Hello,

We fit artificial limbs in a chain of clinics and want our own above-knee prosthetic leg with an electronically controlled knee, left side first. Our wearers weigh up to 125 kg and take about 6,000 strides a day. They go down stairs foot over foot, sit for hours, kneel, and get rained on. The knee must carry them, give way under control, and free itself for the swing. Nobody expects it to push them upstairs. With a flat battery they must still be able to stand on it.

We need 600 legs a year, each for a different thigh. Our fitters stock the trade's standard parts, so the leg must use the 34 mm tube, the pyramid with its receiver, and the four-hole plate with M6 on a 36 mm square. The reference leg has its knee axis 470 mm above the floor and a size 27 foot.

Our targets:
- knee bends at least 125 degrees
- no more than 150 mm from the centre of the upper alignment dome to the tube's end
- knee no wider than 90 mm, to fit under trousers
- alignment of 6 degrees each way above the knee and at the ankle
- the foot's toe-out setting holds against 50 N m
- complete leg no more than 3.15 kg
- 96 hours on a charge
- ISO 10328 strength tests for a 125 kg wearer

The works cost should stay under 3,500 euros a leg.

The maker is a precision engineering firm. It mills, turns, grinds, cuts gears, works sheet metal, welds, prints plastics, and moulds plastic and rubber. It has regular suppliers for castings, forgings, heat treatment, springs, foam and electronics. It has no laminating room.

Kind regards

The designer's answer:

**1. What 125 kg asks of the leg**

The wearer weighs 125 × 9.81 = 1,226 N. For push-off and heel strike I take 1.2 times that, 1,471 N. On stairs the knee must brake; I limit its moment to 1.2 N m per kg, about 150 N m. Nothing has to drive the knee, so there is no motor. The hip swings it, and a brake controls it.

**2. A brake that fits round the axis**

- A hydraulic cylinder in the shin is the obvious choice. With a 30 mm crank, 125° needs 2 × 30 × sin 62.5° = 53 mm of stroke. With 45 mm for piston, gland and eyes it is 98 mm long when closed, so its lower pin lies about 125 mm under the axis. The 150 mm limit, less 26 mm above the axis, leaves 124 mm, so that pin and its eye would lie in the tube's mouth.
- A vane on the knee's own shaft keeps the same lever at every angle. With radii of 28 and 10 mm and a width of 25 mm it moves 25 × (28² − 10²)/2 = 8.55 cm³ per radian.
- A relief ball on a 3 mm seat, held by 126 N, opens at 17.8 MPa. That is 152 N m.

Vane and shaft are one piece of 42CrMo4. The housing and its two M60×1 caps are aluminium 7075. Each cap holds a full-complement needle bearing of 21 kN static rating, against an estimated 9 kN at relief pressure. Sprung PTFE seals follow the caps as the oil bulges them.

**3. Stiff when the battery is flat**

Besides the relief valve, three paths lead round the vane:
- A stance needle in the shaft always lets the knee yield at a set rate.
- A second needle with a check ball lets it straighten. Its inlet runs under the chamber's floor in the last 16°, which cushions the end of the swing.
- A bypass in the housing frees the swing, through a needle and a spool.

A spring of 0.7 to 1 N shuts the spool; a solenoid opens it, with 3 N at its peak and 1.4 N to hold. The spool opens upward, so a blow on the heel presses it shut too.

**4. Joining head and shaft without play**

The head is an inverted U of 7075 that slides over the bearing bosses, so it comes off without opening the damper. A steel retainer is pressed on a 12 mm square at each end of the shaft. Two 6 mm pins, 44 mm apart, carry its half of the torque into the cheek: 76 N m / 0.044 m = 1.7 kN each. Their holes are reamed through retainer and cheek together. The price is that head and retainers can only be replaced as a set.

**5. Straight after a step, bent in a chair**

Two links run from 22 mm cranks to a piston on a spring, whose cup reaches into the tube. Straight, 46 N × 22 mm gives 1 N m. At 90° the links pass centre, so a seated knee stays bent.

**6. No wire across the knee**

Valve, cell and board all sit in the shin. Gauges on the frame's arms read load and moment, an inertial sensor reads lean and turn, and Hall sensors read the knee's angle from magnets in piston and outer link. Short leads run to keyed plugs on the board. A one-shot feeds the solenoid, so the valve shuts if the processor hangs.

A stride takes 0.74 A for 20 ms and 0.36 A for about 0.3 s, or 0.123 A s. That is 205 mAh a day, and the board takes 98. A 1,500 mAh cell fits behind the cover's front, in an aluminium case that carries kneeling loads to the frame.

**7. Six hundred different thighs**

A laminated frame needs hand work over each limb's model, and the maker has no laminating room. I sinter the frame in PA12 from the scan, so its wall can follow the load: 10.6 mm in the floor, and up to 11.3 mm beside the rear window. With a fifth less wall at the windows, their edges would reach an estimated 21 MPa on a stair, while sintered PA12 endures about 18. As drawn they bear 21 / 1.25 = 16.8 MPa at 100 N m, but about 25.5 at the relief valve's 152 N m. That is short of the 48 MPa that break it, yet too much to repeat, so this wall must grow. A soft LDPE inner socket bulges into its two windows. A metal anchor with bosses takes the plate's screws, because nylon under a screw head creeps.

**8. A foot spring without carbon for now**

Carbon leaves would be lighter, but must be bought as laid-up parts. Until they are costed I take stainless spring steel 17-7PH, the precipitation-hardening relative of 301, cut flat by laser and hardened to 47 HRC. Push-off on the toe's end bends the keel by 1,471 N × 173 mm = 254 N m. At 30 × 8 mm that is 795 MPa, against a yield of 1,450; fatigue is not covered by that. A 6 mm heel spring with foam wedge and cushion softens heel strike. There is no ankle hinge.

**9. Couplings that bend before they crack**

The strength tests favour tough steel. The receivers are stainless 420 tempered to 30 HRC; the pyramids, with their hollow necks, are 17-4PH at 35 HRC. One M6 pinch screw closes the shin frame on the tube. At 10 N m it pulls about 8.3 kN, which at a friction of 0.12 holds 0.12 × 2π × 8.3 kN × 17 mm = 106 N m.

**How each piece is made**

- Milled: head, retainers (also broached), housing, shin frame, battery case, anchor, foot adapter, vane shaft, vane seal and blade. The shaft's journals are induction-hardened and ground; the housing's cap threads are cut on the lathe.
- Turned: chamber caps, needles and stops, sleeve, spool, piston, crank and cross pins, spring cup, compensator can, floor and cap screws, hub seals and thrust washers. Sleeve and spool are hardened and ground.
- Turned, then milled: pyramids and receivers.
- Laser-cut: links and both leaves. The keel is rolled while soft.
- Injection-moulded in ASA: shin cover, rear panel, side caps. Their walls carry draft.
- Pressed in rubber round a loose core: foot shell.
- Sintered: socket frame. Vacuum-formed: inner socket.
- Cut: foam pads, wedge, cushion, compensator, rubber bumpers. Sawn: tube. Coiled: three springs. Reflowed: board.
- Bought: bearings, seals, balls, screws, nuts, washers, dowels, clips, plugs, solenoid, suction valve, filter disc, gauges, magnets, connectors, charging jack and cell.

**Assembly and service**

1. Fit valves and compensator to the housing, then rotor and caps. Fill under vacuum and shut at 0.5 bar, so the foam can give oil back in the cold.
2. Glue the gauges into the frame; fit piston, cross pin and damper.
3. Pin the links to the piston, slide on the head, press on the retainers. The extension spring and its cup come last.
4. Add board, battery, cover and panel.
5. Build foot, tube and socket, join them and align.

For service, a puller in two M4 threads draws each retainer off with its pins. The links' eyes are greased again.

**Check against the brief**

- 125 kg and ISO 10328: missed by calculation; the tests are still to come. I estimate 880 to 960 MPa in the ankle pyramid's neck at push-off, against a yield of 1,000. The standard's proof load is higher than that push-off, so the neck is likely to yield in the test. The frame's window edges reach an estimated 17 MPa at 100 N m on a stair and 25.5 at 152 N m, while sintered PA12 endures about 18. These are the two weakest places. The pyramids need stronger necks. The set screws reach down to them, so they can't simply be thicker; a neck without the screw's bore, or a stronger steel, has to be worked out against the proof load. The frame needs a thicker wall beside its windows, sized for 152 N m. Until both have passed their tests, no wearer gets the leg.
- 6,000 strides a day: not shown. They make 2.2 million a year; the fatigue of leaves, necks and springs has to be calculated, and the seals' wear tested.
- Bend: met, 140°.
- Dome to tube's end: met, 134 mm.
- Knee width: met, 81.4 mm over the cap screws.
- Alignment: met, 7° each way. With full rearward tilt and several degrees of sideways lean, the socket touches the rear panel just before the 140° stop. The panel's trough must be widened, or the stop made to act a few degrees earlier, so that no kneeling wearer loads the panel.
- Toe-out at 50 N m: 106 N m by calculation; to be tested.
- Mass: missed. I estimate 3.7 kg, 17% over, because leaves and couplings are steel. Before release the leaves must become bought carbon ones. Even with no more than the steel's 83 cm³, these would weigh 0.13 kg instead of 0.65 and save 0.52 of the 0.55 kg, so the couplings must get lighter too, and make up for the frame's thicker wall. By how much, whether carbon leaves bear the push-off and fit the foot shell, and at what price, has to be worked out.
- 96 hours: 1,500 / 303 mAh gives 119 hours with a new cell; to be tested. The cell must be replaced before it holds less than 4 × 303 = 1,212 mAh. Held open for cycling, the valve empties the cell in about 4.
- Standing with a flat battery: to be tested. The spring shuts the bypass, and the upper coupling lies 10 mm in front of the knee axis, so weight keeps the leg straight. Once bent, the knee yields by an estimated 150° a second under 100 N m.
- Stairs: braking up to 152 N m; the rate of yielding is to be tested. How far a long flight heats the oil must be calculated, since the compensator is sized for 40 K.
- Sitting: met; at 90° the links are at centre, so the spring no longer straightens the knee.
- Kneeling: to be tested. Of 1.2 mm of air behind the cell, swelling takes 0.6 and bending of the case an estimated 0.3.
- Rain: to be tested. The board is lacquered and the cover drains, but the leg isn't made for a bath.
- Standard parts, 470 mm axis, size 27 foot: met; the foot is 271 mm long.
- Cost: not costed; this must be done before release, with the carbon leaves. Laser-cut links, a frame without a mould, and a bought solenoid and bearings serve it.

The model that follows doesn't have the stronger necks, the thicker window edges, the panel's extra clearance, the carbon leaves or the lighter couplings yet.

design.py (build123d, millimetres) builds the pieces and their assembly, and ends with product, the parts list, where each made piece names the folder of its shop programs. Its other words: bodies: what moves as one, the first standing still; joins: how the copies of a body hold; joints: a tree, each at 0 in the pose drawn; after: joints that move first; holds_by: the pair that keeps a setting, or hand, or load; lifted: off the floor for this move; stops: copies that meet at the end of a range; loops: pins that close a linkage; followers: pushed along until they touch; springs: their two ends; cables: drawn only; order: each copy with the way it comes from, and how far; show: about six seconds of the product at work; stands: false if it is held, hung or bolted down; mounted: what a wall, door or bench holds; tube: a soft hose that may be pinched shut; flexes: a piece that bends as the hinge; carries: the load of its use; yearly: how many are made in a year; spec: the ratings, loads, sizes and flows of such a product; drives: what moves each axis; tolerances: datums, sizes and fits that matter, by piece. Part 1 of 4:

FILE: design.py
"""Modular above-knee prosthesis, left side, with an electronically switched rotary hydraulic knee.

The toes point to -x, and the outer side of the leg is -y. Pieces of the knee have their origin on the knee axis.
Angles about that axis count from +z toward the rear."""

import functools
import math
from collections import namedtuple

from build123d import *
from build123d.topology import SkipClean


def sin(degrees):
    return math.sin(math.radians(degrees))


def cos(degrees):
    return math.cos(math.radians(degrees))


def tan(degrees):
    return math.tan(math.radians(degrees))


def leg(hypotenuse, other):
    return math.sqrt(hypotenuse**2 - other**2)


# ---- Holes. A bore is a row of cuts from one mouth: drill (140 deg point), flat (flat-bottomed drill), ream, tap, sink (90 deg), lead (a cone for a seal)
Cut = namedtuple("Cut", "kind d depth pitch", defaults=[0])
Bore = namedtuple("Bore", "name at along cuts")
PITCH = {2.5: 0.45, 3: 0.5, 4: 0.7, 5: 0.8, 6: 1, 8: 1.25}
CLEARANCE = {2.5: 2.7, 3: 3.4, 5: 5.5, 6: 6.6, 8: 9}
POINT_ANGLE, REAM_STOCK = 140, 0.2
SUNK_HEAD = 2.24  # ISO 10642, times the thread


def tapped(d, depth, pitch=None):
    pitch = pitch or PITCH[d]
    return [Cut("drill", d - pitch, depth + 1.6 * pitch), Cut("tap", d, depth, pitch)]


def reamed(d, depth):
    return [Cut("drill", round(d - REAM_STOCK, 1), depth + 0.6), Cut("ream", d, depth)]


def sunk(d, depth):
    return [Cut("drill", CLEARANCE[d], depth), Cut("sink", SUNK_HEAD * d, SUNK_HEAD * d / 2)]


SIDES = (-1, 1)
FIT, PRESS = 0.04, 0.03  # on the diameter: a running fit, a press fit
LEAD_IN, SEAL_LEAD, RING_LEAD = 0.4, 20, 30  # a chamfer that starts a fit; the angles of the cones over which lip seals and O-rings are pushed

# ---- Alignment
KNEE_Z, FLEXION = 470, 140
SYSTEM_HEIGHT = 134
PYRAMID_X, PYRAMID_Z = -10, 26  # centre of the knee's dome
TUBE_STOP = PYRAMID_Z - SYSTEM_HEIGHT
ANKLE_Z = 150  # centre of the foot's dome
TOE_OUT, ALIGN_TILT = 3, 7
WEARER_KG = 125

# ---- Standard prosthetic pyramid and receiver; heights count from the dome's centre
# The receivers are tempered tough, at 620 C, and yield at 750 MPa. Set screws at 15 N m press with 14 kN each, and leave 410 MPa at the holes of the tube's receiver, 590 in the socket's
ADAPTER_HRC = 30
PYRAMID_HRC = 35  # aged to H1025, since its hollow neck takes both the set screws' pull and the bending
DOME_R, DOME_BASE, DOME_RIM_R = 25, 16, 18.5
PYRAMID_TOP, PYRAMID_W, PYRAMID_CORNER_R, PYRAMID_LEAN, PYRAMID_FACE_END = 34, 16.5, 9.75, 14, 26.1
NECK_R, NECK_BLEND = 6.2, 2
NECK_Z = leg(DOME_R + NECK_BLEND, NECK_R + NECK_BLEND)
NECK_FOOT = ((NECK_R + NECK_BLEND) * DOME_R / (DOME_R + NECK_BLEND), NECK_Z * DOME_R / (DOME_R + NECK_BLEND))
NECK_HEAD = (NECK_R + NECK_BLEND * (1 - cos(45)), NECK_Z + NECK_BLEND * sin(45))
PYRAMID_OUTSIDE = [(PYRAMID_CORNER_R - 0.4, PYRAMID_TOP), (PYRAMID_CORNER_R, PYRAMID_TOP - 0.4), (PYRAMID_CORNER_R, NECK_HEAD[1] + PYRAMID_CORNER_R - NECK_HEAD[0]),
                   NECK_HEAD, (*NECK_FOOT, -NECK_BLEND), (DOME_RIM_R, leg(DOME_R, DOME_RIM_R), DOME_R), (DOME_RIM_R, DOME_BASE)]
# The base is flat, and is drawn down by a class 12.9 screw. On the knee's thin web it lies all over, so that its 23 kN only squeeze the web;
# on the ankle's thick deck it bears on its outer ring, which 30 kN keep shut up to 215 N m. Both are bedded in threadlocker
PYRAMID_SCREW, PYRAMID_SCREW_L, PYRAMID_SCREW_GRIP, PYRAMID_WELL, PYRAMID_SCREW_HOLE = 8, 20, 7.2, 20, 8.4
DECK_RELIEF_R, DECK_RELIEF = 13, 0.3
DOWEL_D, DOWEL_L, DOWEL_Y, DOWEL_IN = 4, 8, 12, 2.5
DOWEL_SEAT = reamed(DOWEL_D - 0.02, DOWEL_L - DOWEL_IN)
PYRAMID_HOLES = [Bore("dowel", (0, s * DOWEL_Y, DOME_BASE), (0, 0, 1), reamed(DOWEL_D + FIT, DOWEL_IN + 0.3)) for s in SIDES]
GRIP_Z, SET_SCREW, SET_SCREW_L, SET_SCREW_BACK = 30.6, 8, 14, 4.5
GRIP_R = PYRAMID_W / 2 - (PYRAMID_TOP - GRIP_Z) * tan(PYRAMID_LEAN)
GRIPS = [Plane((GRIP_R * cos(a), GRIP_R * sin(a), GRIP_Z), z_dir=(cos(a) * cos(PYRAMID_LEAN), sin(a) * cos(PYRAMID_LEAN), -sin(PYRAMID_LEAN))) for a in (0, 90, 180, 270)]
SET_SCREW_HOLES = [Bore("set screw", tuple(grip.offset(18).origin), tuple(-grip.z_dir), tapped(SET_SCREW, 16)) for grip in GRIPS]
RECEIVER_BORE_R, RECEIVER_SEAT_R, RECEIVER_RIM_R, RECEIVER_R = 13.8, 16, 19, 21
RECEIVER_RIM_Z = leg(DOME_R, RECEIVER_SEAT_R)
RECEIVER_SEAT = [(RECEIVER_SEAT_R, RECEIVER_RIM_Z), (RECEIVER_BORE_R, leg(DOME_R, RECEIVER_BORE_R), -DOME_R)]
PLATE_W, PLATE_Z, PLATE_T, PLATE_CORNER, PLATE_BORE_R, SCALLOP_R = 48, 38, 4, 6, 16.5, 5.6
PLATE_SCREW, PLATE_SCREW_L, PLATE_PITCH = 6, 16, 36  # standard four-hole plate: M6 on a 36 mm square
PLATE_SPOTS = [(i * PLATE_PITCH / 2, j * PLATE_PITCH / 2) for i in SIDES for j in SIDES]
PLATE_HOLES = [Bore("plate screw", (x, y, PLATE_Z + PLATE_T), (0, 0, -1), [Cut("drill", CLEARANCE[PLATE_SCREW], PLATE_T + 0.5)]) for x, y in PLATE_SPOTS]
SOCKET_RECEIVER_OUTSIDE = [(RECEIVER_RIM_R, RECEIVER_RIM_Z), (RECEIVER_R, 22.3), (RECEIVER_R, PLATE_Z)]
SOCKET_RECEIVER_INSIDE = [*RECEIVER_SEAT, (RECEIVER_BORE_R, PLATE_Z + PLATE_T)]
TUBE_D, TUBE_WALL = 34, 2  # standard 34 mm prosthetic tube
TUBE_SEAT_Z, SPIGOT_L, GLUE_GAP = 37, 35, 0.12  # 150 N m shear the epoxy by 6 MPa
SPIGOT_R, SPIGOT_TOP = TUBE_D / 2 - TUBE_WALL - GLUE_GAP, TUBE_SEAT_Z + SPIGOT_L
TUBE_BOSS_R, TUBE_FLATS = 23, 37  # four flats leave a boss round each set screw
TUBE_RECEIVER_OUTSIDE = [(RECEIVER_RIM_R, RECEIVER_RIM_Z), (TUBE_BOSS_R, 21.5), (TUBE_BOSS_R, TUBE_SEAT_Z - 2), (TUBE_BOSS_R - 2, TUBE_SEAT_Z),
                         (SPIGOT_R, TUBE_SEAT_Z), (SPIGOT_R, SPIGOT_TOP - 1), (SPIGOT_R - 0.4, SPIGOT_TOP)]
TUBE_RECEIVER_INSIDE = [*RECEIVER_SEAT, (RECEIVER_BORE_R, SPIGOT_TOP)]
TUBE_L = KNEE_Z + TUBE_STOP - ANKLE_Z - TUBE_SEAT_Z

# ---- Socket, from the middle of its underside. Rows: height, front, rear, outer side, inner side
SOCKET_Z = PYRAMID_Z + PLATE_Z + PLATE_T
THIGH_ROWS = [(48, -72, 49, -56, 56), (62, -75, 53, -59, 59), (86, -77, 60, -63, 62), (120, -78, 67, -67, 65), (160, -80, 74, -71, 68),
              (198, -81.5, 82, -75, 71), (235, -83, 93, -78, 74), (265, -84, 105, -80, 77), (290, -85.5, 113, -81, 80), (345, -91, 120, -83, 84)]
# The widths from side to side are those of a man's thigh
FRAME_END_ROWS = [(0, -32, 32, -33, 33), (4, -38, 36.5, -38, 38), (11, -46, 40.5, -43, 43), (22, -56, 43, -48, 48), (35, -66, 45.5, -52, 52)]
BOWL_ROWS = [(6, -33, 31, -33, 33), (11, -41, 37, -39, 39), (22, -53.5, 42, -46.5, 46.5), (35, -65.5, 45.5, -52, 52)]  # the wall thickens toward the floor
LIMB_END_ROWS = [(16, -28, 25, -25, 25), (20, -39, 32, -34, 34), (26, -50, 38, -42, 42), (32, -59, 42, -47, 47), (39, -67, 45.5, -52, 52)]
SOCKET_FULLNESS, FRAME_WALL, INNER_WALL, SOCKET_GAP = 2.2, 4.3, 1.7, 0.3
# The frame's wall follows its load, by height: on the outer side at front and rear, and on the inner side
# With 1226 N, the windows' edges bear 10 MPa at the 58 N m of a step and 17 at the 100 N m of a stair, and the floor 9 and 14; sintered PA12 endures 18 and breaks at 48
FLOOR_T, WALL_BLEND = 10.6, 60
FRONT_WALLS = [(40, FRAME_WALL), (95, 4.5), (215, 7.5), (295, 2.5)]
REAR_WALLS = [(40, FRAME_WALL), (100, 11.3), (120, 11.3), (175, 7.5), (215, 7.5), (285, 2.5)]
INNER_WALLS = [(80, FRAME_WALL), (96, 5.2), (145, 3.9), (235, 5)]  # level up to 80, where the suction valve sits
SOCKET_WALLS = FRAME_WALL + SOCKET_GAP + INNER_WALL
FRAME_RIM = [(-120, 258), (-80, 275), (-53, 278), (0, 268), (52, 261), (84, 256), (99, 259), (160, 300)]
FRAME_TONGUE = [(-76, 264), (-63, 283), (-48, 293), (-38, 305), (-31, 319), (-20, 326), (-5, 327), (11, 324), (23, 315), (28, 299), (35, 285), (50, 273), (68, 263), (84, 248)]
BRIM = [(-125, 272), (-85, 289), (-74, 300), (-53, 306), (-3, 305), (32, 301), (60, 290), (76, 277), (92, 267), (120, 266), (165, 266)]
BRIM_SLOPE = 20  # the brim falls toward the inner side
BRIM_LAP, RIM_SLOPE = 10, 23  # the frame's rim keeps this far under the soft brim, and further on the inner side
# The brim flares outward over its last FLARE_H; by the angle from the rear toward the inner side, how far. The widest flare is the seat for the seat bone
FLARE_H, FLARES = 30, [(-180, 4), (-120, 2), (-15, 2), (5, 5), (30, 17), (55, 17), (85, 10), (140, 5), (180, 4)]
FRONT_WINDOW = [(-110, 97), (-56, 104), (-50, 150), (-50, 221), (-110, 224)]
REAR_WINDOW = [(110, 80), (16, 95), (16, 135), (22, 206), (110, 204)]
WINDOW_R, WINDOW_BOW = 22, 150
WINDOW_END, WINDOW_END_R = 30, 45  # both end at this y, so the frame's inner side is half a shell
# Anchor and plate squeeze the floor by 0.1 before the bosses land, which keep the screws tight; each anchor's bosses are faced to its floor
ANCHOR_T, ANCHOR_D, ANCHOR_W, ANCHOR_BOSS, ANCHOR_SQUEEZE, ANCHOR_POCKET, ANCHOR_POCKET_R, ANCHOR_SKIN = 5, 60, 55, 8.6, 0.1, 15, 16, 1.5
BOSS_L, ANCHOR_TOP = FLOOR_T - ANCHOR_SQUEEZE, FLOOR_T + ANCHOR_T
CAP_SCREW_THREAD, CAP_SCREW_PITCH, FINE_PITCH = 8, 0.5, 1
ANCHOR_HOLES = [*[Bore("plate screw", (x, y, -BOSS_L), (0, 0, 1), tapped(PLATE_SCREW, BOSS_L + ANCHOR_T + 2)) for x, y in PLATE_SPOTS],
                *[Bore("pocket", (ANCHOR_POCKET_R * cos(a), ANCHOR_POCKET_R * sin(a), 0), (0, 0, 1), [Cut("flat", ANCHOR_POCKET, ANCHOR_T - ANCHOR_SKIN)]) for a in (0, 90, 180, 270)],
                Bore("floor screw", (0, 0, 0), (0, 0, 1), tapped(CAP_SCREW_THREAD, ANCHOR_T + 2, CAP_SCREW_PITCH))]
# The leg hangs by a screw that lies in a well of the inner socket's floor, under a soft pad that is flush with it.
# An O-ring in its head seals the hole
FLOOR_SCREW_R, FLOOR_SCREW_T, FLOOR_SCREW_EDGE, FLOOR_SCREW_REACH, END_PAD_T = 13.5, 2.5, 0.8, 6.6, 3
FLOOR_RING, FLOOR_GROOVE_W, FLOOR_GROOVE = (18, 1.5), 2, 1.1
FLOOR_RING_R = sum(FLOOR_RING) / 2
FLOOR_SCREW_OUTSIDE = [(CAP_SCREW_THREAD / 2 - LEAD_IN, -FLOOR_SCREW_REACH), (CAP_SCREW_THREAD / 2, LEAD_IN - FLOOR_SCREW_REACH), (CAP_SCREW_THREAD / 2, 0), (FLOOR_SCREW_R - LEAD_IN, 0),
                       (FLOOR_SCREW_R, LEAD_IN), (FLOOR_SCREW_R, FLOOR_SCREW_T - FLOOR_SCREW_EDGE), (FLOOR_SCREW_R - FLOOR_SCREW_EDGE, FLOOR_SCREW_T, -FLOOR_SCREW_EDGE)]
FLOOR_SCREW_HOLES = [Bore("spanner pin", (s * 6, 0, FLOOR_SCREW_T), (0, 0, -1), [Cut("flat", 2, 1.6)]) for s in SIDES]
WELL_R, WELL_DEPTH, WELL_DRAFT, WELL_BLEND, END_PAD_R = 15, FLOOR_SCREW_T + END_PAD_T, 8, 1.5, 15.2
WELL_FLOOR = ANCHOR_TOP + INNER_WALL
LIMB_FLOOR = ANCHOR_TOP + WELL_DEPTH - LIMB_END_ROWS[0][0]
LIMB_FLOOR_HOLE = Bore("floor screw", (0, 0, ANCHOR_TOP), (0, 0, 1), [Cut("drill", CAP_SCREW_THREAD + 0.4, INNER_WALL + 2)])
VALVE_PLANE = Plane((-11, 58.1, 58), z_dir=(0, cos(12), -sin(12)))  # suction valve, low on the inner side
VALVE_HOLE, VALVE_THREAD, VALVE_FLANGE = 24, 18, 32
VALVE_BORE = Bore("suction valve", tuple(VALVE_PLANE.offset(2).origin), tuple(-VALVE_PLANE.z_dir), [Cut("drill", VALVE_HOLE, 16)])
FLOOR_HOLES = [Bore("anchor boss", (x, y, 0), (0, 0, 1), [Cut("drill", ANCHOR_BOSS + 0.1, FLOOR_T + 2)]) for x, y in PLATE_SPOTS]

# ---- Rotary damper, filled with 100 cSt silicone oil: 8.55 cm3 a radian, so 100 N m makes 11.7 MPa
CHAMBER_R, HUB_R, CHAMBER_HALF, CHAMBER_CORNER, END_WALL, CHAMBER_FLOOR = 28, 10, 12.5, 4.2, 8.5, 6
VANE_T, VANE_ROOT_R, VANE_GAP, TIP_GAP = 8, 6.2, 0.15, 0.12  # at the flanks; at tip and hub. Sprung seals close them all, and follow the caps as the oil bulges them
ROTOR_R = HUB_R - TIP_GAP
SHAFT_D, SHAFT_END = 16, 37.9
JOURNAL_D = SHAFT_D - 0.01
JOURNAL_HRC, JOURNAL_CASE = 56, 0.8  # only the journals' skin is hardened; squares, threads and valve bores stay as the bar is sold, tempered to 30 HRC
SQUARE_W, SQUARE_R, SQUARE_PRESS = 12, 7.5, 0.02  # ground in one set-up and pressed into the retainers; the seals pass clear over its corners
JOURNAL_LEAD = (JOURNAL_D / 2 - SQUARE_R) / tan(SEAL_LEAD)
VANE_SLOT_W, VANE_SLOT, VANE_SEAL_H, VANE_CORD_D = 4.2, 4.5, 2.5, 2.5  # the seal runs over the vane's tip and down both flanks to the hub
VANE_SEAL_T, VANE_SEAL_TOP, VANE_SEAL_CORNER = VANE_SLOT_W - 0.05, leg(CHAMBER_R, VANE_SLOT_W / 2), 1.6
BLADE_W, BLADE_H, BLADE_SLOT, CORD_D, HUB_BLADE_ANGLE = 3, 3, 4.6, 2, 225
BLADE = (BLADE_W - 0.05, 2 * CHAMBER_HALF - 0.02, BLADE_H)
HUB_SLOT_END = ROTOR_R + BLADE_SLOT
HOUSING_R, HOUSING_HALF, TONGUE_HALF = 34, 24, 16.5
TONGUE_FRONT, TONGUE_REAR, TONGUE_END, TONGUE_LEAD, RELIEF_FACE, LEDGE_X = -25, 18, -60, 0.8, -29.5, -38
HOUSING_CORNER = 4.2
# The pilot bears on 0.4 in front of its groove and on 1.2 behind it, with 95 MPa at the relief pressure.
# The O-ring is of 90 Shore; a back-up ring on its dry side shuts the pilot's gap of 0.04, which opens as the oil swells the housing
CAP_THREAD, CAP_PITCH, CAP_PILOT_R, CAP_PILOT_L, CAP_RELIEF_W, CAP_RELIEF_R = 60, 1, 29, 5.9, 1.6, 30.3
CAP_T, CAP_CORE_R, PILOT_MOUTH = HOUSING_HALF - CHAMBER_HALF, (CAP_THREAD - CAP_PITCH) / 2, CHAMBER_HALF + CAP_PILOT_L
PILOT_LEAD = (CAP_CORE_R - CAP_PILOT_R) / tan(RING_LEAD)
CAP_RING, CAP_GROOVE = (55, 1.5), (27.8, 0.8, 3.8)  # O-ring; its groove's radius, start and end
BACK_UP_T = 1
BACK_UP_RING, BACK_UP_START = (2 * CAP_GROOVE[0], 2 * CAP_PILOT_R, BACK_UP_T), CAP_GROOVE[2] - BACK_UP_T
# Full-complement needle bearing HN1612, 21 kN static; with the leg's own loads it bears 7 kN on a stair and 9 kN at the relief pressure
BEARING_D, BEARING_W, CAP_BOSS_R = 22, 12, 13.5
WASHER_T, END_PLAY = 0.95, 0.05  # each thrust washer is picked from a set in steps of 0.05, to leave this play on its side
HUB_SEAL, HUB_RING, HUB_SEAT_R, HUB_SEAT = (SHAFT_D + FIT, 2 * ROTOR_R, 1.15), (17, 1), 9.9, 1.8  # an O-ring presses it on the hub's end
SEAL_D, SEAL_W, CAP_LIP, CAP_WEB = 21, 2, 0.8, 1.2  # the web behind the shaft seal's groove takes the oil's thrust
SEAL_GROOVE = [(SEAL_D / 2, HUB_SEAT + CAP_LIP), (SEAL_D / 2, HUB_SEAT + CAP_LIP + SEAL_W + 0.2)]
BEARING_SEAT_R, BEARING_START, CAP_BORE_R = (BEARING_D - PRESS) / 2, SEAL_GROOVE[1][1] + CAP_WEB, SHAFT_D / 2 + 0.15
THRUST_WASHER = (SHAFT_D + 0.3, 2 * CAP_BOSS_R, WASHER_T)
CAP_L = BEARING_START + BEARING_W
SHAFT_SHOULDER = CHAMBER_HALF + CAP_L + WASHER_T + END_PLAY
SPANNER_D, SPANNER_DEPTH, SPANNER_R = 5, 4, 17  # inside the crank pins' path
PILOT_BORE = [(CAP_CORE_R, PILOT_MOUTH), (CAP_PILOT_R, PILOT_MOUTH - PILOT_LEAD), (CAP_PILOT_R, CHAMBER_HALF)]
HOUSING_RECESS = [(CAP_THREAD / 2, HOUSING_HALF), (CAP_THREAD / 2, PILOT_MOUTH + CAP_RELIEF_W), (CAP_RELIEF_R, PILOT_MOUTH + CAP_RELIEF_W), (CAP_RELIEF_R, PILOT_MOUTH), *PILOT_BORE]
CAP_OUTSIDE = [(CAP_PILOT_R - 0.4, 0), (CAP_PILOT_R - FIT / 2, 0.4), (CAP_PILOT_R - FIT / 2, CAP_PILOT_L + 0.6), (CAP_THREAD / 2, CAP_PILOT_L + 1.6), (CAP_THREAD / 2, CAP_T),
               (CAP_BOSS_R, CAP_T), (CAP_BOSS_R, CAP_L - 0.4), (CAP_BOSS_R - 0.4, CAP_L)]
CAP_INSIDE = [(HUB_SEAT_R, 0), (HUB_SEAT_R, HUB_SEAT), (CAP_BORE_R, HUB_SEAT), (CAP_BORE_R, BEARING_START), (BEARING_SEAT_R, BEARING_START), (BEARING_SEAT_R, CAP_L - 0.8), (BEARING_SEAT_R + 0.3, CAP_L)]
CAP_HOLES = [Bore("pin spanner", (s * SPANNER_R, 0, CAP_T), (0, 0, -1), [Cut("flat", SPANNER_D, SPANNER_DEPTH)]) for s in SIDES]
# The compensator's foam lies in a can behind a sintered disc, which passes under 0.02 cm3 in a swing but lets the oil's warmth through.
# The damper is shut at 0.5 bar, so the foam has 1 cm3 to give back in the cold, and takes up the 1.2 cm3 of 40 K
COMPENSATOR_D, COMPENSATOR_L, SNUBBER_D, SNUBBER_T, SNUBBER_PRESS = 15, 19, 16, 2, 0.09
CAN_D, CAN_L, CAN_FLOOR, CAN_BORE, CAN_PLAY, CAN_SPOT = 17, 22.5, 1, 15.4, 0.1, (-19.3, 3.5)
CAN_OUTSIDE = [(CAN_D / 2 - LEAD_IN, 0), (CAN_D / 2, LEAD_IN), (CAN_D / 2, CAN_L)]
CAN_INSIDE = [(0, 0), (0, CAN_FLOOR), (CAN_BORE / 2, CAN_FLOOR), (CAN_BORE / 2, CAN_L - SNUBBER_T), ((SNUBBER_D - SNUBBER_PRESS) / 2, CAN_L - SNUBBER_T), ((SNUBBER_D - SNUBBER_PRESS) / 2, CAN_L)]
BUMPER_L, BUMPER_W, BUMPER_T, BUMPER_Z, BUMPER_ROOM = 18, 4, 3, -33.5, 1
STOP_GAP = 0.6  # each bumper gives this much, 1 deg, and then the head lands on the housing's metal
FLEXION_STOP_X = TONGUE_REAR + STOP_GAP

# ---- Valves. Flexion presses the oil behind the vane; it leaves by the stance choke, the bypass or the relief valve
NEEDLE_THREAD, NEEDLE_PITCH, NEEDLE_BORE, NEEDLE_L, NEEDLE_STEM_R, SEAT_D = 6, 0.5, 5, 17.2, 1.8, 3
NEEDLE_RING, NEEDLE_GROOVE, NEEDLE_LAND = (3.3, 1), (1.7, -9.9, -8.5), -10.9  # the ring, of 90 Shore, passes the thread's core untouched
NEEDLE_THREAD_L, NEEDLE_TAP_L, NEEDLE_SLOT_W, NEEDLE_SLOT_DEPTH = 4.5, 6.5, 1, 1.2  # a nylon patch in the thread takes up its play and keeps the setting
NEEDLE_HEAD = [(NEEDLE_STEM_R, NEEDLE_LAND), (NEEDLE_BORE / 2 - 0.3, NEEDLE_LAND), (NEEDLE_BORE / 2 - FIT, NEEDLE_LAND + 0.4),
               (NEEDLE_BORE / 2 - FIT, -NEEDLE_THREAD_L - 0.6), (NEEDLE_THREAD / 2, -NEEDLE_THREAD_L), (NEEDLE_THREAD / 2, 0)]
NEEDLE_OUTSIDE = [(0.8, -NEEDLE_L), (NEEDLE_STEM_R, -15.5), *NEEDLE_HEAD]
# A hollow stop behind each needle ends its way out while its O-ring is still 0.7 inside the bore; the screwdriver goes through the stop's hexagon
STOP_THREAD, STOP_PITCH, STOP_L, STOP_NOSE_R, STOP_NOSE_L, STOP_KEY = CAP_SCREW_THREAD, CAP_SCREW_PITCH, 4, 3.6, 0.8, 4
STOP_OUTSIDE = [(STOP_NOSE_R, 0), (STOP_NOSE_R, STOP_NOSE_L - 0.2), (STOP_THREAD / 2, STOP_NOSE_L + 0.2), (STOP_THREAD / 2, STOP_L)]
CHECK_BALL, CHOKE_SEAT_Y, EXTENSION_LIFT, CHOKE_STOP_Y = 4, 5, 1.2, 27.5
CHECK_BALL_Y = CHOKE_SEAT_Y + leg(CHECK_BALL / 2, SEAT_D / 2)
CHOKE_Y = CHECK_BALL_Y + CHECK_BALL / 2 + EXTENSION_LIFT + NEEDLE_L  # the heads of both needles in the shaft
# The stance needle's slender cone stands one turn open, of two and a half; the knee then yields by some 150 deg a second under 100 N m
STANCE_CONE, STANCE_CONE_L, STANCE_LIFT = 5, 1.4, 0.5  # its angle, and how far it reaches to each side of where it shuts
STANCE_SHUT = CHOKE_SEAT_Y + STANCE_LIFT - CHOKE_Y
STANCE_OUTSIDE = [*[(SEAT_D / 2 + s * STANCE_CONE_L * tan(STANCE_CONE), STANCE_SHUT + s * STANCE_CONE_L) for s in SIDES], (NEEDLE_STEM_R, STANCE_SHUT + STANCE_CONE_L + 0.5), *NEEDLE_HEAD]
# The extension's inlet runs under the chamber's floor in the last 16 deg, and the oil stops a shin that comes at 3 rad/s before it meets the bumper
PORT_D, PORT_ANGLE, CUSHION_ANGLE, PORT_IN_Y, PORT_OUT_Y = 2.5, 35, 62, 2.6, 9.5
PORTS = [(-PORT_IN_Y, PORT_ANGLE), (-PORT_OUT_Y, -PORT_ANGLE), (PORT_IN_Y, -CUSHION_ANGLE), (PORT_OUT_Y, PORT_ANGLE)]
PORT_HOLES = [Bore("oil port", (12 * sin(angle), y, 12 * cos(angle)), (-sin(angle), 0, -cos(angle)), [Cut("drill", PORT_D, 11.8)]) for y, angle in PORTS]


def needle_bore(stop, seat, end):
    """The depths of the stop's floor, the needle's seat, and the passage behind that. A cone leads the O-ring from the thread's core into the reamed bore."""
    core, tap = tapped(NEEDLE_THREAD, stop + NEEDLE_TAP_L, NEEDLE_PITCH)
    return [Cut("flat", STOP_THREAD - STOP_PITCH, stop), core, tap, Cut("flat", NEEDLE_BORE - REAM_STOCK, seat), Cut("flat", SEAT_D, end),
            Cut("ream", NEEDLE_BORE, seat - 0.6), Cut("lead", core.d, core.depth), Cut("tap", STOP_THREAD, stop - STOP_NOSE_L, STOP_PITCH)]


CHOKE_HOLES = [Bore("choke", (0, s * SHAFT_END, 0), (0, -s, 0), needle_bore(SHAFT_END - CHOKE_STOP_Y, SHAFT_END - CHOKE_SEAT_Y, SHAFT_END - 1)) for s in SIDES]
RISER_X, RISER_D, RISER_TOP, COLUMN_X, RETURN_D = 0, 4, -11.5, -16, 5  # the galleries behind the vane and in front of it
GUTTER_Z, GUTTER_D = -5.5, 6  # it leads the oil along the can to its end
BYPASS_Z, SWING_SEAT_X, SWING_NEEDLE_X, SWING_STOP_X = -41, -4, 13.5, TONGUE_REAR - STOP_L
RELIEF_Z, RELIEF_SEAT_X, RELIEF_BALL, RELIEF_BAR = -25, -5, 5, 178
RELIEF_BALL_X = RELIEF_SEAT_X - leg(RELIEF_BALL / 2, SEAT_D / 2)
PLUG_THREAD, PLUG_L, PLUG_HEAD, PLUG_HEAD_T = 8, 6, 12, 3
Coil = namedtuple("Coil", "wire outer coils free fitted")
RELIEF_SPRING = Coil(1.3, 6.6, 7, 19.5, RELIEF_BALL_X - 1.5 - RELIEF_FACE - PLUG_L)  # 126 N on the seat: 17.8 MPa, 152 N m, 1.2 N m for each kg of the wearer
# The spool opens upward, so a blow on the heel presses it shut. Only the sleeve guides it: the solenoid's pin pushes on its foot. Heights count from the sleeve's end
SLEEVE_D, SLEEVE_L, SLEEVE_GROOVE, SLEEVE_PORT, SLEEVE_PORT_Z = 10, 14, (4, 6, 10), 1.5, 8
SLEEVE_END = BYPASS_Z - SLEEVE_PORT_Z
SPOOL_D, SPOOL_PLAY, SPOOL_TOP, SPOOL_BORE, SPOOL_STROKE, SPOOL_LAP, SPOOL_PORT = 6, 0.02, 11, 4, 2, 0.5, 2
SPOOL_SPRING = Coil(0.4, 8, 4, 11.5, 7)  # 0.7 N shut, 1 N open
SPOOL_COLLAR_R, SPOOL_FOOT, SPOOL_VENT_Z = 4.2, -SPOOL_SPRING.fitted - 1, -4
SPOOL_NOSE_R, SPOOL_NOSE_L = 1.2, 0.4  # it stands on the pin and holds the collar off the solenoid's floor, where the oil would make it stick
SPOOL_EDGE = SLEEVE_PORT_Z - SLEEVE_PORT / 2 - SPOOL_LAP
SPOOL_GROOVE = (2.5, SPOOL_EDGE - SPOOL_PORT, SPOOL_EDGE)
SLEEVE_OUTSIDE = [((SLEEVE_D + PRESS) / 2, 0), ((SLEEVE_D + PRESS) / 2, SLEEVE_L - 0.8), (SLEEVE_D / 2 - 0.2, SLEEVE_L)]
SLEEVE_HOLES = [Bore("port", (SLEEVE_D / 2 * cos(a), SLEEVE_D / 2 * sin(a), SLEEVE_PORT_Z), (-cos(a), -sin(a), 0), [Cut("drill", SLEEVE_PORT, 3.5)]) for a in range(0, 360, 45)]
SPOOL_OUTSIDE = [(SPOOL_NOSE_R, SPOOL_FOOT), (SPOOL_NOSE_R, SPOOL_FOOT + SPOOL_NOSE_L), (SPOOL_COLLAR_R, SPOOL_FOOT + SPOOL_NOSE_L),
                 (SPOOL_COLLAR_R, -SPOOL_SPRING.fitted), ((SPOOL_D - SPOOL_PLAY) / 2, -SPOOL_SPRING.fitted),
                 ((SPOOL_D - SPOOL_PLAY) / 2, SPOOL_TOP - LEAD_IN), (SPOOL_D / 2 - LEAD_IN, SPOOL_TOP)]
SPOOL_HOLES = [Bore("bore", (0, 0, SPOOL_TOP), (0, 0, -1), [Cut("drill", SPOOL_BORE, SPOOL_TOP - SPOOL_VENT_Z + 1)]),
               *[Bore("port", (SPOOL_D / 2 * cos(a), SPOOL_D / 2 * sin(a), SPOOL_EDGE - SPOOL_PORT / 2), (-cos(a), -sin(a), 0), [Cut("drill", SPOOL_PORT - 0.1, 2)]) for a in (0, 90, 180, 270)],
               Bore("vent", (SPOOL_D / 2, 0, SPOOL_VENT_Z), (-1, 0, 0), [Cut("drill", 1.5, SPOOL_D + 0.5)])]
SOLENOID_D, SOLENOID_L, SOLENOID_THREAD, SOLENOID_NOSE, SOLENOID_POLE = 15, 26, 12, 6, -8  # its seal lies on a flat of 17 across
PLUNGER_D, PLUNGER_L, PLUNGER_PIN = 7, 15, 2.5
# The pole reaches into the coil and ends in a tapered collar. The plunger, in a non-magnetic tube, rests with its tip at the collar's mouth and dips into it, so the pull is level over the whole stroke
PLUNGER_TIP, PLUNGER_TIP_L, POLE_COLLAR_L, POLE_COLLAR_GAP, POLE_COLLAR_EDGE = 5, 2.2, SPOOL_STROKE, 0.1, 0.2
# The plunger runs in the oil, which passes it by two flutes and a vent in the pole; a shoulder at each end keeps its faces from sticking
PLUNGER_FLUTE_W, PLUNGER_FLUTE, PLUNGER_SHOULDER, PLUNGER_SHOULDER_L, POLE_VENT, POLE_VENT_X = 2, 1.7, 3, 0.2, 1, 2.3
SPOOL_SEAT_Z = SLEEVE_END + SPOOL_FOOT
FRAME_SCREW, FRAME_SCREW_L, FRAME_SCREW_SPOTS = 5, 12, [(-16, -42), (10, -45), (-4, -54)]
TONGUE_POCKETS = [(-3, -42.5, 14, 11), (-16.5, -53, 11, 8.5)]  # x, z, diameter, depth
PANEL_SCREW, PANEL_SCREW_L, PANEL_SCREW_Y, PANEL_SCREW_Z, PANEL_SEAT_X = 3, 8, 10, -54.5, 20.2
CAN_HOLES = [Bore("can's bay", (CAN_SPOT[0], -CHAMBER_HALF, CAN_SPOT[1]), (0, 1, 0), [Cut("flat", CAN_D + CAN_PLAY, 2 * CHAMBER_HALF + 0.3)]),
             Bore("gutter", (COLUMN_X, -CHAMBER_HALF, GUTTER_Z), (0, 1, 0), [Cut("flat", GUTTER_D, 2 * CHAMBER_HALF + 0.3)])]
HOUSING_HOLES = [
    *[Bore("frame screw", (x, s * TONGUE_HALF, z), (0, -s, 0), tapped(FRAME_SCREW, 8.3)) for x, z in FRAME_SCREW_SPOTS for s in SIDES],
    *[Bore("pocket", (x, s * TONGUE_HALF, z), (0, -s, 0), [Cut("flat", d, depth)]) for x, z, d, depth in TONGUE_POCKETS for s in SIDES],
    *[Bore("panel screw", (TONGUE_REAR, s * PANEL_SCREW_Y, PANEL_SCREW_Z), (-1, 0, 0), tapped(PANEL_SCREW, 7)) for s in SIDES],
    Bore("swing needle", (TONGUE_REAR, 0, BYPASS_Z), (-1, 0, 0), needle_bore(STOP_L, TONGUE_REAR - SWING_SEAT_X, TONGUE_REAR - COLUMN_X - 3)),
    Bore("relief valve", (RELIEF_FACE, 0, RELIEF_Z), (1, 0, 0), [Cut("flat", PLUG_THREAD - FINE_PITCH, RELIEF_SEAT_X - RELIEF_FACE), Cut("drill", SEAT_D, RISER_X - RELIEF_FACE),
                                                                Cut("tap", PLUG_THREAD, PLUG_L + 1.5, FINE_PITCH)]),
    Bore("riser", (RISER_X, 0, TONGUE_END), (0, 0, 1), [*tapped(PLUG_THREAD, PLUG_L + 1.5, FINE_PITCH), Cut("drill", RISER_D, RISER_TOP - TONGUE_END)]),
    Bore("spool valve", (COLUMN_X, 0, TONGUE_END), (0, 0, 1), [Cut("flat", SOLENOID_THREAD - FINE_PITCH, SLEEVE_END - TONGUE_END), Cut("flat", SLEEVE_D - REAM_STOCK, SLEEVE_END + SLEEVE_L + 0.7 - TONGUE_END),
                                                              Cut("drill", 9, RELIEF_Z + 4 - TONGUE_END), Cut("drill", RETURN_D, GUTTER_Z - TONGUE_END),
                                                              Cut("ream", SLEEVE_D, SLEEVE_END + SLEEVE_L + 0.1 - TONGUE_END), Cut("tap", SOLENOID_THREAD, SOLENOID_NOSE + 1.5, FINE_PITCH)]),
]

# ---- Knee head
HEAD_FRONT, HEAD_BROW, HEAD_TOP, HEAD_BROW_R = -38, -33, PYRAMID_Z + DOME_BASE, 6
CHEEK_R, CHEEK_RISE, CHEEK_IN, CHEEK_OUT = 37, 3, 26.5, SHAFT_SHOULDER
RING_R, RING_OUT, RING_COVE = 32, 36.5, 2
CROWN_START, CROWN_END, CROWN_R = (35, CHEEK_OUT), (55, 12), 30
BRIDGE_R, CHEEK_SLOT, NAPE_RELIEF = 34.6, 28, (31.3, 2, 10.2)  # the relief clears the housing's fillet: reach, depth, corner
NAPE_NORMAL = (-cos(FLEXION), -sin(FLEXION))  # the bridge's rear face, which lands on its bumper at full flexion
NAPE_X = (FLEXION_STOP_X - HEAD_TOP * sin(FLEXION)) / cos(FLEXION)
RETAINER_R, RETAINER_W, RETAINER_CORNER, RETAINER_T = 27, 25, 4.2, RING_OUT - CHEEK_OUT  # under the side cap
# Two pins, pressed into each retainer and pushed into the cheek, locate it and carry its torque, 1.7 kN each; outline and screws have air. It is not quenched, but cut from steel of 30 HRC.
# Both retainers are screwed to their head on one square mandrel, and the pins' holes are drilled and reamed through retainer and cheek together; the three stay a set
RETAINER_PIN, RETAINER_PIN_L, RETAINER_PIN_PRESS, RETAINER_PLAY = 6, RING_OUT - CHEEK_IN, 0.02, 0.4
RETAINER_SCREW, RETAINER_SCREW_L, RETAINER_SCREW_WELL, RETAINER_SPOTS = 3, 6, (6, 3.1), [(i * 18.5, j * 8) for i in SIDES for j in SIDES]
PULLER_THREAD, PULLER_X = 4, 14.5  # for service, a puller draws the retainer off the shaft with both its pins, which frees link, head and damper
RETAINER_HUB_R, RETAINER_L, RETAINER_SQUARE_R = 11, SHAFT_END - CHEEK_OUT, 1  # the hub carries the square through the side cap; its flats bear 290 MPa at 100 N m
LINK_Y = HOUSING_HALF + 0.25
# The rear pin is the crank pin too: its head, in the retainer's outer face, stops it 0.25 short of the chamber's cap, and its nose finds the link's eye
CRANK_R, CRANK_PIN, CRANK_HEAD, CRANK_HEAD_T = 22, 4, 7, 0.8
CRANK_NOSE_L, CRANK_PIN_L = CHEEK_IN - LINK_Y, RING_OUT - CRANK_HEAD_T - LINK_Y
CRANK_PIN_OUTSIDE = [(CRANK_PIN / 2 - LEAD_IN, 0), (CRANK_PIN / 2, LEAD_IN), (CRANK_PIN / 2, CRANK_NOSE_L), (RETAINER_PIN / 2 - LEAD_IN, CRANK_NOSE_L), (RETAINER_PIN / 2, CRANK_NOSE_L + LEAD_IN),
                     (RETAINER_PIN / 2, CRANK_PIN_L), (CRANK_HEAD / 2, CRANK_PIN_L), (CRANK_HEAD / 2, CRANK_PIN_L + CRANK_HEAD_T - 0.05)]
PYRAMID_SEAT_Z = HEAD_TOP - PYRAMID_SCREW_GRIP
RING_POCKETS, RING_POCKET_DEPTH = [(0, 21.5, 13), (-13, 19.8, 9), (13, 19.8, 9)], 8  # under the side cap: x, z, diameter
BROW_POCKET_X, BROW_POCKET_Y, BROW_POCKET_D, BROW_POCKET_Z = -25.5, 13, 12, (STOP_GAP, 37.5)
HEAD_HOLES = [
    *[Bore("retainer screw", (x, s * CHEEK_OUT, z), (0, -s, 0), tapped(RETAINER_SCREW, CHEEK_OUT - CHEEK_IN + 1)) for x, z in RETAINER_SPOTS for s in SIDES],
    *[Bore("dowel", (PYRAMID_X, s * DOWEL_Y, HEAD_TOP), (0, 0, -1), DOWEL_SEAT) for s in SIDES],
    *[Bore("ring pocket", (x, s * RING_OUT, z), (0, -s, 0), [Cut("flat", d, RING_POCKET_DEPTH)]) for x, z, d in RING_POCKETS for s in SIDES],
    *[Bore("brow pocket", (BROW_POCKET_X, s * BROW_POCKET_Y, BROW_POCKET_Z[0]), (0, 0, 1), [Cut("flat", BROW_POCKET_D, BROW_POCKET_Z[1] - BROW_POCKET_Z[0])]) for s in SIDES],
    Bore("screw head", (PYRAMID_X, 0, STOP_GAP), (0, 0, 1), [Cut("flat", PYRAMID_WELL, PYRAMID_SEAT_Z - STOP_GAP)]),
    Bore("pyramid screw", (PYRAMID_X, 0, PYRAMID_SEAT_Z), (0, 0, 1), sunk(PYRAMID_SCREW, PYRAMID_SCREW_GRIP + 0.5)),
]
HEAD_PIN_HOLES = [Bore("retainer's pin", (i * CRANK_R, s * CHEEK_OUT, 0), (0, -s, 0), reamed(RETAINER_PIN, CHEEK_OUT - CHEEK_IN + 1)) for i in SIDES for s in SIDES]
RETAINER_HOLES = [*[Bore("screw", (x, y, RETAINER_T), (0, 0, -1), [Cut("flat", *RETAINER_SCREW_WELL), Cut("drill", CLEARANCE[RETAINER_SCREW], RETAINER_T + 0.5)]) for x, y in RETAINER_SPOTS],
                  *[Bore("puller", (s * PULLER_X, 0, RETAINER_T), (0, 0, -1), tapped(PULLER_THREAD, RETAINER_T + 1.5)) for s in SIDES],
                  Bore("crank pin's head", (CRANK_R, 0, RETAINER_T), (0, 0, -1), [Cut("flat", CRANK_HEAD + 0.5, CRANK_HEAD_T)])]
RETAINER_PIN_HOLES = [Bore("pin", (s * CRANK_R, 0, RETAINER_T), (0, 0, -1), reamed(RETAINER_PIN - RETAINER_PIN_PRESS, RETAINER_T + 1)) for s in SIDES]
SIDE_CAP_R, SIDE_CAP_T, SIDE_CAP_FLOOR, SIDE_CAP_EDGE, SKIRT_L, SKIRT_T = 29.5, 3.2, 1.6, 1.5, 9, 1.8
CAP_SCREW_R, CAP_SCREW_T, CAP_SCREW_CROWN, CAP_SCREW_REACH = 16, 2.6, 160, 6.2
CAP_SCREW_CHAMFER = 0.3  # on the rim that a hand meets
CAP_SCREW_EDGE = CAP_SCREW_T - CAP_SCREW_CROWN + leg(CAP_SCREW_CROWN, CAP_SCREW_R - CAP_SCREW_CHAMFER)
CAP_SCREW_OUTSIDE = [(CAP_SCREW_THREAD / 2 - LEAD_IN, -CAP_SCREW_REACH), (CAP_SCREW_THREAD / 2, LEAD_IN - CAP_SCREW_REACH), (CAP_SCREW_THREAD / 2, 0), (CAP_SCREW_R, 0),
                     (CAP_SCREW_R, CAP_SCREW_EDGE - CAP_SCREW_CHAMFER), (CAP_SCREW_R - CAP_SCREW_CHAMFER, CAP_SCREW_EDGE), (0, CAP_SCREW_T, -CAP_SCREW_CROWN)]
CAP_SCREW_GROOVE = (3.6, -1.6, 0)
CAP_SCREW_HOLES = [Bore("spanner pin", (s * 11, 0, CAP_SCREW_T), (0, 0, -1), [Cut("flat", 1.5, 1.7)]) for s in SIDES]

# ---- Extension assist: 1 to 1.5 N m, past centre at 90 deg of flexion
LINK_L, LINK_T, LINK_W, LINK_EYE_R = 72, 2, 5, 4.5
LINK_MAGNET_D, LINK_MAGNET_L, LINK_MAGNET_X = 5, 2.5, 50  # the outer link carries a second magnet, which swings from behind the piston's line to in front of it at 90 deg
CROSS_PIN_D, CROSS_PIN_END, CROSS_PIN_HALF, CLIP_GROOVE, CLIP_T = 6, 5, 28.4, 4, 0.7
CLIP_Y = LINK_Y + LINK_T + 0.15
CROSS_PIN_Z = -leg(LINK_L, CRANK_R)
PISTON_STROKE = CROSS_PIN_Z + CRANK_R + LINK_L
LINK_HOLES = [Bore("crank pin", (0, 0, LINK_T), (0, 0, -1), reamed(CRANK_PIN + FIT, LINK_T + 1)), Bore("cross pin", (LINK_L, 0, LINK_T), (0, 0, -1), reamed(CROSS_PIN_END, LINK_T + 1)),
              Bore("magnet", (LINK_MAGNET_X, 0, LINK_T), (0, 0, -1), [Cut("drill", LINK_MAGNET_D + 0.1, LINK_T + 1)])]
CROSS_PIN_OUTSIDE = [((CROSS_PIN_END - FIT) / 2 - 0.3, CROSS_PIN_HALF), ((CROSS_PIN_END - FIT) / 2, CROSS_PIN_HALF - 0.3), ((CROSS_PIN_END - FIT) / 2, LINK_Y - 0.1),
                     (CROSS_PIN_D / 2 - 0.2, LINK_Y - 0.1), (CROSS_PIN_D / 2 + PRESS, LINK_Y - 0.9), (CROSS_PIN_D / 2 + PRESS, 0)]
CROSS_PIN_KNURL = 7  # to each side of its middle
CROSS_PIN_GROOVE = (CLIP_GROOVE / 2, CLIP_Y, CLIP_Y + CLIP_T + 0.05)
PISTON_D, PISTON_PLAY, PISTON_CROWN, PISTON_SKIRT, PISTON_SEAT, SPRING_BORE = 16, 0.15, 4.9, -49, -13, 12.6  # heights from the cross pin
MAGNET_D, MAGNET_L, MAGNET_Z = 6, 8, -11.1  # it lies on the piston's axis, shut in by the cross pin
PISTON_OUTSIDE = [(PISTON_D / 2 - 0.8, PISTON_SKIRT), ((PISTON_D - PISTON_PLAY) / 2, PISTON_SKIRT + 1), ((PISTON_D - PISTON_PLAY) / 2, PISTON_CROWN)]
PISTON_HOLES = [Bore("cross pin", (0, -PISTON_D / 2, 0), (0, 1, 0), reamed(CROSS_PIN_D, PISTON_D + 1)),
                Bore("magnet", (0, 0, PISTON_CROWN), (0, 0, -1), [Cut("flat", MAGNET_D + 0.2, PISTON_CROWN - MAGNET_Z)])]
FLOOR_Z = -97.5
CUP_THREAD, CUP_FLANGE_R, CUP_FLANGE_T, CUP_R, CUP_STEP, CUP_TAIL_R, CUP_SEAT, CUP_END, CUP_KEY = 20, 12, 2, 9.2, -36, 7.5, -64, -68, 5  # heights from the tube's stop
CUP_TOP = FLOOR_Z - TUBE_STOP
CUP_OUTSIDE = [(CUP_THREAD / 2 - 0.6, CUP_TOP), (CUP_THREAD / 2, CUP_TOP - 0.6), (CUP_THREAD / 2, 0), (CUP_FLANGE_R, 0), (CUP_FLANGE_R, -CUP_FLANGE_T), (CUP_R, -CUP_FLANGE_T),
               (CUP_R, CUP_STEP - 1.5), (CUP_TAIL_R, CUP_STEP - 3.5), (CUP_TAIL_R, CUP_END + 0.5), (CUP_TAIL_R - 0.5, CUP_END)]
CUP_GROOVE = (9.3, 0, 2)
CUP_INSIDE = [(PISTON_D / 2 + 0.3, CUP_TOP), (PISTON_D / 2, CUP_TOP - 0.8), (PISTON_D / 2, CUP_STEP), (SPRING_BORE / 2, CUP_STEP), (SPRING_BORE / 2, CUP_SEAT), (CUP_KEY / 2, CUP_SEAT), (CUP_KEY / 2, CUP_END)]

EXTENSION_SPRING = Coil(1.6, 12, 28, 112, CROSS_PIN_Z + PISTON_SEAT - TUBE_STOP - CUP_SEAT)  # 46 N straight, 100 N at 90 deg

# ---- Shin frame, under the cover
FORK_OUT, FORK_FRONT, FORK_CHIN, FORK_CORNER, PIN_SLOT = 21.5, -23.5, -100, 5.2, 7
BOARD_X, BOARD_BAY = 11.5, (-64, -104.5)
REAR_LEG_OUT, REAR_LEG_SLANT = 23, 40  # behind the pin's slot each arm is thicker, since that leg carries the knee's moment past the board's screws
CLAMP_R, CLAMP_TOP, CLAMP_END, CLAMP_PLAY = 20.5, -112, -153, 0.1  # 10 N m on the pinch screw hold 100 N m of twist
LUG_X, LUG_HALF, LUG_TOP, LUG_BLEND, SLIT_W, SLIT_TOP = 28.5, 10, -131, 5.2, 3, -120
PINCH_X, PINCH_Z, PINCH_SCREW, PINCH_SCREW_L = 22, -140, 6, 20
COVER_SCREW, COVER_SCREW_L, COVER_SCREW_X, COVER_SCREW_Y = 3, 8, 21.5, 6
BOARD_W, BOARD_H, BOARD_T, BOARD_Z, BOARD_CORNER = 45, 32, 1, -84, 2
BOARD_SCREW, BOARD_SCREW_L, BOARD_SPOTS = 2.5, 5, [(-19, -12.5), (19, 4)]
BATTERY_Z, CASE_SCREW_Y, CASE_SCREW_Z = -65.5, 19.2, 31  # the battery's case takes the same screws
CASE_SPOTS = [(i * CASE_SCREW_Y, j * CASE_SCREW_Z) for i in SIDES for j in SIDES]
SHIN_FRAME_HOLES = [
    *[Bore("frame screw", (x, s * FORK_OUT, z), (0, -s, 0), sunk(FRAME_SCREW, FORK_OUT - TONGUE_HALF + 0.5)) for x, z in FRAME_SCREW_SPOTS for s in SIDES],
    *[Bore("board screw", (BOARD_X, y, BOARD_Z + z), (-1, 0, 0), tapped(BOARD_SCREW, 4.8)) for y, z in BOARD_SPOTS],
    *[Bore("case screw", (FORK_FRONT, y, BATTERY_Z + z), (1, 0, 0), tapped(BOARD_SCREW, 4.4)) for y, z in CASE_SPOTS],
    *[Bore("cover screw", (COVER_SCREW_X, s * COVER_SCREW_Y, CLAMP_END), (0, 0, 1), tapped(COVER_SCREW, 6.8)) for s in SIDES],
    Bore("pinch screw", (PINCH_X, -FORK_OUT, PINCH_Z), (0, 1, 0), [Cut("flat", 11, FORK_OUT - LUG_HALF), Cut("drill", CLEARANCE[PINCH_SCREW], FORK_OUT),
                                                                  *tapped(PINCH_SCREW, FORK_OUT + LUG_HALF + 2)]),
    Bore("spring cup", (0, 0, TUBE_STOP), (0, 0, 1), tapped(CUP_THREAD, CUP_TOP + 2, FINE_PITCH)),
]

# ---- Electrics, all in the shin
BATTERY, PAD = (6.2, 40.5, 52.5), (0.5, 28, 46)  # a 604050 pack at its largest, with its protection board
# It lies in a case that stands on the fork's edges. Of the air behind it, its swelling with age takes 0.6, and kneeling with 1200 N on a small patch 0.3
BATTERY_AIR, CASE_FRONT, CASE_WALL, CASE_ROOM, CASE_CORNER, CASE_EDGE, EAR_R, EAR_T = 1.2, 2, 1.2, (41.4, 54.4), 2.1, 1.8, 2.7, 1.5
CASE_X = TONGUE_FRONT - BATTERY_AIR - BATTERY[0] - PAD[0] - CASE_FRONT
CASE_DEPTH, CASE_NOTCH = FORK_FRONT - CASE_X, 2 * TONGUE_HALF + 0.4  # the notch clears the housing
CASE_HOLES = [Bore("screw", (y, z, CASE_DEPTH - EAR_T), (0, 0, 1), [Cut("drill", CLEARANCE[BOARD_SCREW], EAR_T + 0.5)]) for y, z in CASE_SPOTS]
GAUGE, GAUGE_Z, GAUGE_X = (6, 0.4, 10), -82, (-14, 7.5)  # on the front and rear leg of both arms; each pair is wired in parallel, so that sideways bending cancels
GAUGE_LOOP_X, GAUGE_LOOP_Z = (-14, 9.8), -93  # where each pair's cable crosses the fork, clear of solenoid and piston
PLUG_Y = {"battery": -15, "solenoid": -8.6, "front gauge": 8, "rear gauge": 15}
SOCKET_H, SOCKET_DEPTH = 2.9, 4.3  # JST SH, side entry
JACK_D, JACK_H, JACK_Y, JACK_Z, JACK_CAP_D, JACK_CAP_T = 7, 7.8, 7.5, -95.5, 9.5, 0.8
JACK_FACE = BOARD_X + BOARD_T + JACK_H
HALL_Z = (-81, -95)  # the piston's magnet passes both, so each place of its stroke gives its own pair of readings
LINK_HALL = (-20.3, -72)  # y and z; the link's magnet tells on which side of 90 deg the knee stands: 3.6 mT at 60 deg, 1.7 at 90, 0.7 at 120
LEAD_Z = -62.3

# ---- Shin cover and rear panel. Rows: height, front, rear, half width
COVER_ROWS = [(-155, -22, 26, 21.5), (-152, -27, 29.5, 23.5), (-146, -30.5, 31, 25), (-135, -33, 31.2, 26.5), (-115, -36, 31.5, 29.5),
              (-95, -38.5, 31.8, 32.3), (-70, -40.4, 32.1, 33.8), (-40, -41.6, 32.5, 34.4), (14, -42.6, 33.2, 35)]
COVER_FULLNESS, COVER_TAPER, COVER_WALL, SEAM = (4, 4), 0.02, 2, 0.3  # the taper is the panel's draft
COVER_TIP, TRIM_REACH = 8, 70
COVER_EDGE = [(-39.6, COVER_TIP), (-38.8, 0), (-35.5, -14), (-28.5, -25), (-16, -32), (0, -33.3), (6, -32.8)]
COVER_LAND = [(23.5, COVER_TIP), (25, 0), (28, -10), (36, -25)]  # as y and z: beside the head, the edge is cut back to a land of 1
PANEL_TOP, PANEL_HORN, HORN_GAP = -40.5, [(21, -40.5), (13, -33), (6, -33)], 40  # its sides rise to the head, where the cheeks pass inside them
PANEL_EDGE = [(6, PANEL_TOP), (-4.5, -48), (-4.5, -80), (14, -99), (24, -104), (45, -104)]
PANEL_CORNER = 4
PANEL_TAIL = [(24, -100), (19, -114), (8, -128)]  # half of it, as y and z: it carries the trough down into the cover
PINCH_BOSS_R, PINCH_BOSS_Y, PINCH_HOLE_R = 9, 26.5, 5.3
RIB_X, RIB_TOP, RIB_END, RIB_T, RIB_DRAFT, RIB_GAP = -18, -70, -152, 1, 0.6, 0.5
RIB_ROOT_R, RIB_ROOT_ARC, RIB_SINK = 0.6, 80, 0.03  # the round at a rib's root, and how deep its toe lies in the wall
GROOVE_DEPTH, GROOVE_W, GROOVE_TOP, GROOVE_PITCH, GROOVES, GROOVE_REACH = 0.6, 2, -27, 20, 6, 8  # across the cover's front
CREASE, CREASE_W = [(-6.5, -84.5), (11, -102.5), (20, -108), (20, PINCH_Z)], 1.4  # on each side, along the panel's lower edge and down to the pinch screw's boss
DRAIN_D = 3  # under the clamp's slit
# The trough's floor as x and z. It clears the socket at full flexion, tilted 7 deg back and with the bumper squeezed flat
TROUGH = [(19.8, -15), (19.8, -60), (16.9, -68.5), (16.9, -81), (32.6, -130)]
TROUGH_AXIS, TROUGH_BLEND, TROUGH_WALL, TROUGH_ROOT_R = 72, 15, 1.6, 0.8
NOTCH_R, NOTCH_Z = 9, -44  # in the panel's top edge: the receiver comes in here, and a screwdriver reaches the swing needle

# ---- Foot, from the floor under the tube. Rows: x and z on the instep, x and z on heel or sole, outer side, inner side, fullness at each
FOOT_ROWS = [(-40, 118, 55, 104, -32, 32, 2.2, 2.2), (-46, 99, 62, 85, -33, 33, 2.2, 2.2), (-51, 88, 70, 60, -33, 33, 2.2, 2.2),
             (-55, 82, 75, 38, -33, 33, 2.2, 2.4), (-59, 77, 78, 19, -33, 33, 2.2, 2.7), (-63, 73, 70, 4, -33, 33, 2.2, 3),
             (-68, 68, 48, 1, -33.5, 33, 2.2, 3.4), (-74, 63, 14, 2, -35, 33, 2.15, 3.8), (-82, 57, -25, 3, -39, 35, 2.1, 4),
             (-92, 50, -62, 1, -47, 39, 2.1, 4.5), (-106, 42, -95, 0, -53, 42, 2.15, 4.5), (-124, 32, -121, 0, -50, 42, 2.4, 4.5),
             (-145, 24, -142, 2, -37, 37, 2.9, 4), (-163, 18, -161, 5, -20, 30, 2.8, 3)]
SHELL_TOP, SHELL_WALL, SHELL_RIM_R, SHELL_OPENING = 95, 2.1, 3, (3, 43, 29.5)
TOE_ROOT_R = 14
TOES = [((-181, 23, 15), 12, (-115, 21, 17)), ((-183, 4, 12), 9, (-112, 4, 20)), ((-175, -12, 11), 8.5, (-106, -12, 20)),
        ((-164, -26, 10), 8, (-100, -26, 19)), ((-149, -38, 9), 7.5, (-96, -37, 16))]  # tip, its radius, root
# Both leaves are stainless, hardened to 47 HRC, and yield at 1450 MPa. Push-off with 1.2 times the wearer's weight on the toe's very end bends the keel by 250 N m and 800 MPa,
# on the ball by 680; the same on the heel bends the heel spring by 710. Each leaf's width follows its moment
LEAF_HRC = 47
KEEL_X, KEEL_T, KEEL_W, KEEL_TOP, KEEL_TOP_W, KEEL_CORNER = 21, 8, 30, 153, 32, 8
KEEL_WINDOW, KEEL_WINDOW_Z = (17, 10), 130  # between the bolts, where the moment dies away
KEEL_R, KEEL_BEND_Z, KEEL_BEND, KEEL_HEEL_W, KEEL_TOE, KEEL_BALL_W, KEEL_TOE_R = 66, 88.5, 86, 24, 108, 50, 3
KEEL_WAIST, KEEL_WAIST_X = 15, -38
TOE_SPLIT_W, TOE_SPLIT_X, TOE_GAP = 14, -89, 32  # the split's width at its root, its root, and its width at the tip
# Bend, toe, heel spring and wedge lie inside the shell
KEEL_CENTRE = (KEEL_X - KEEL_R, KEEL_BEND_Z)
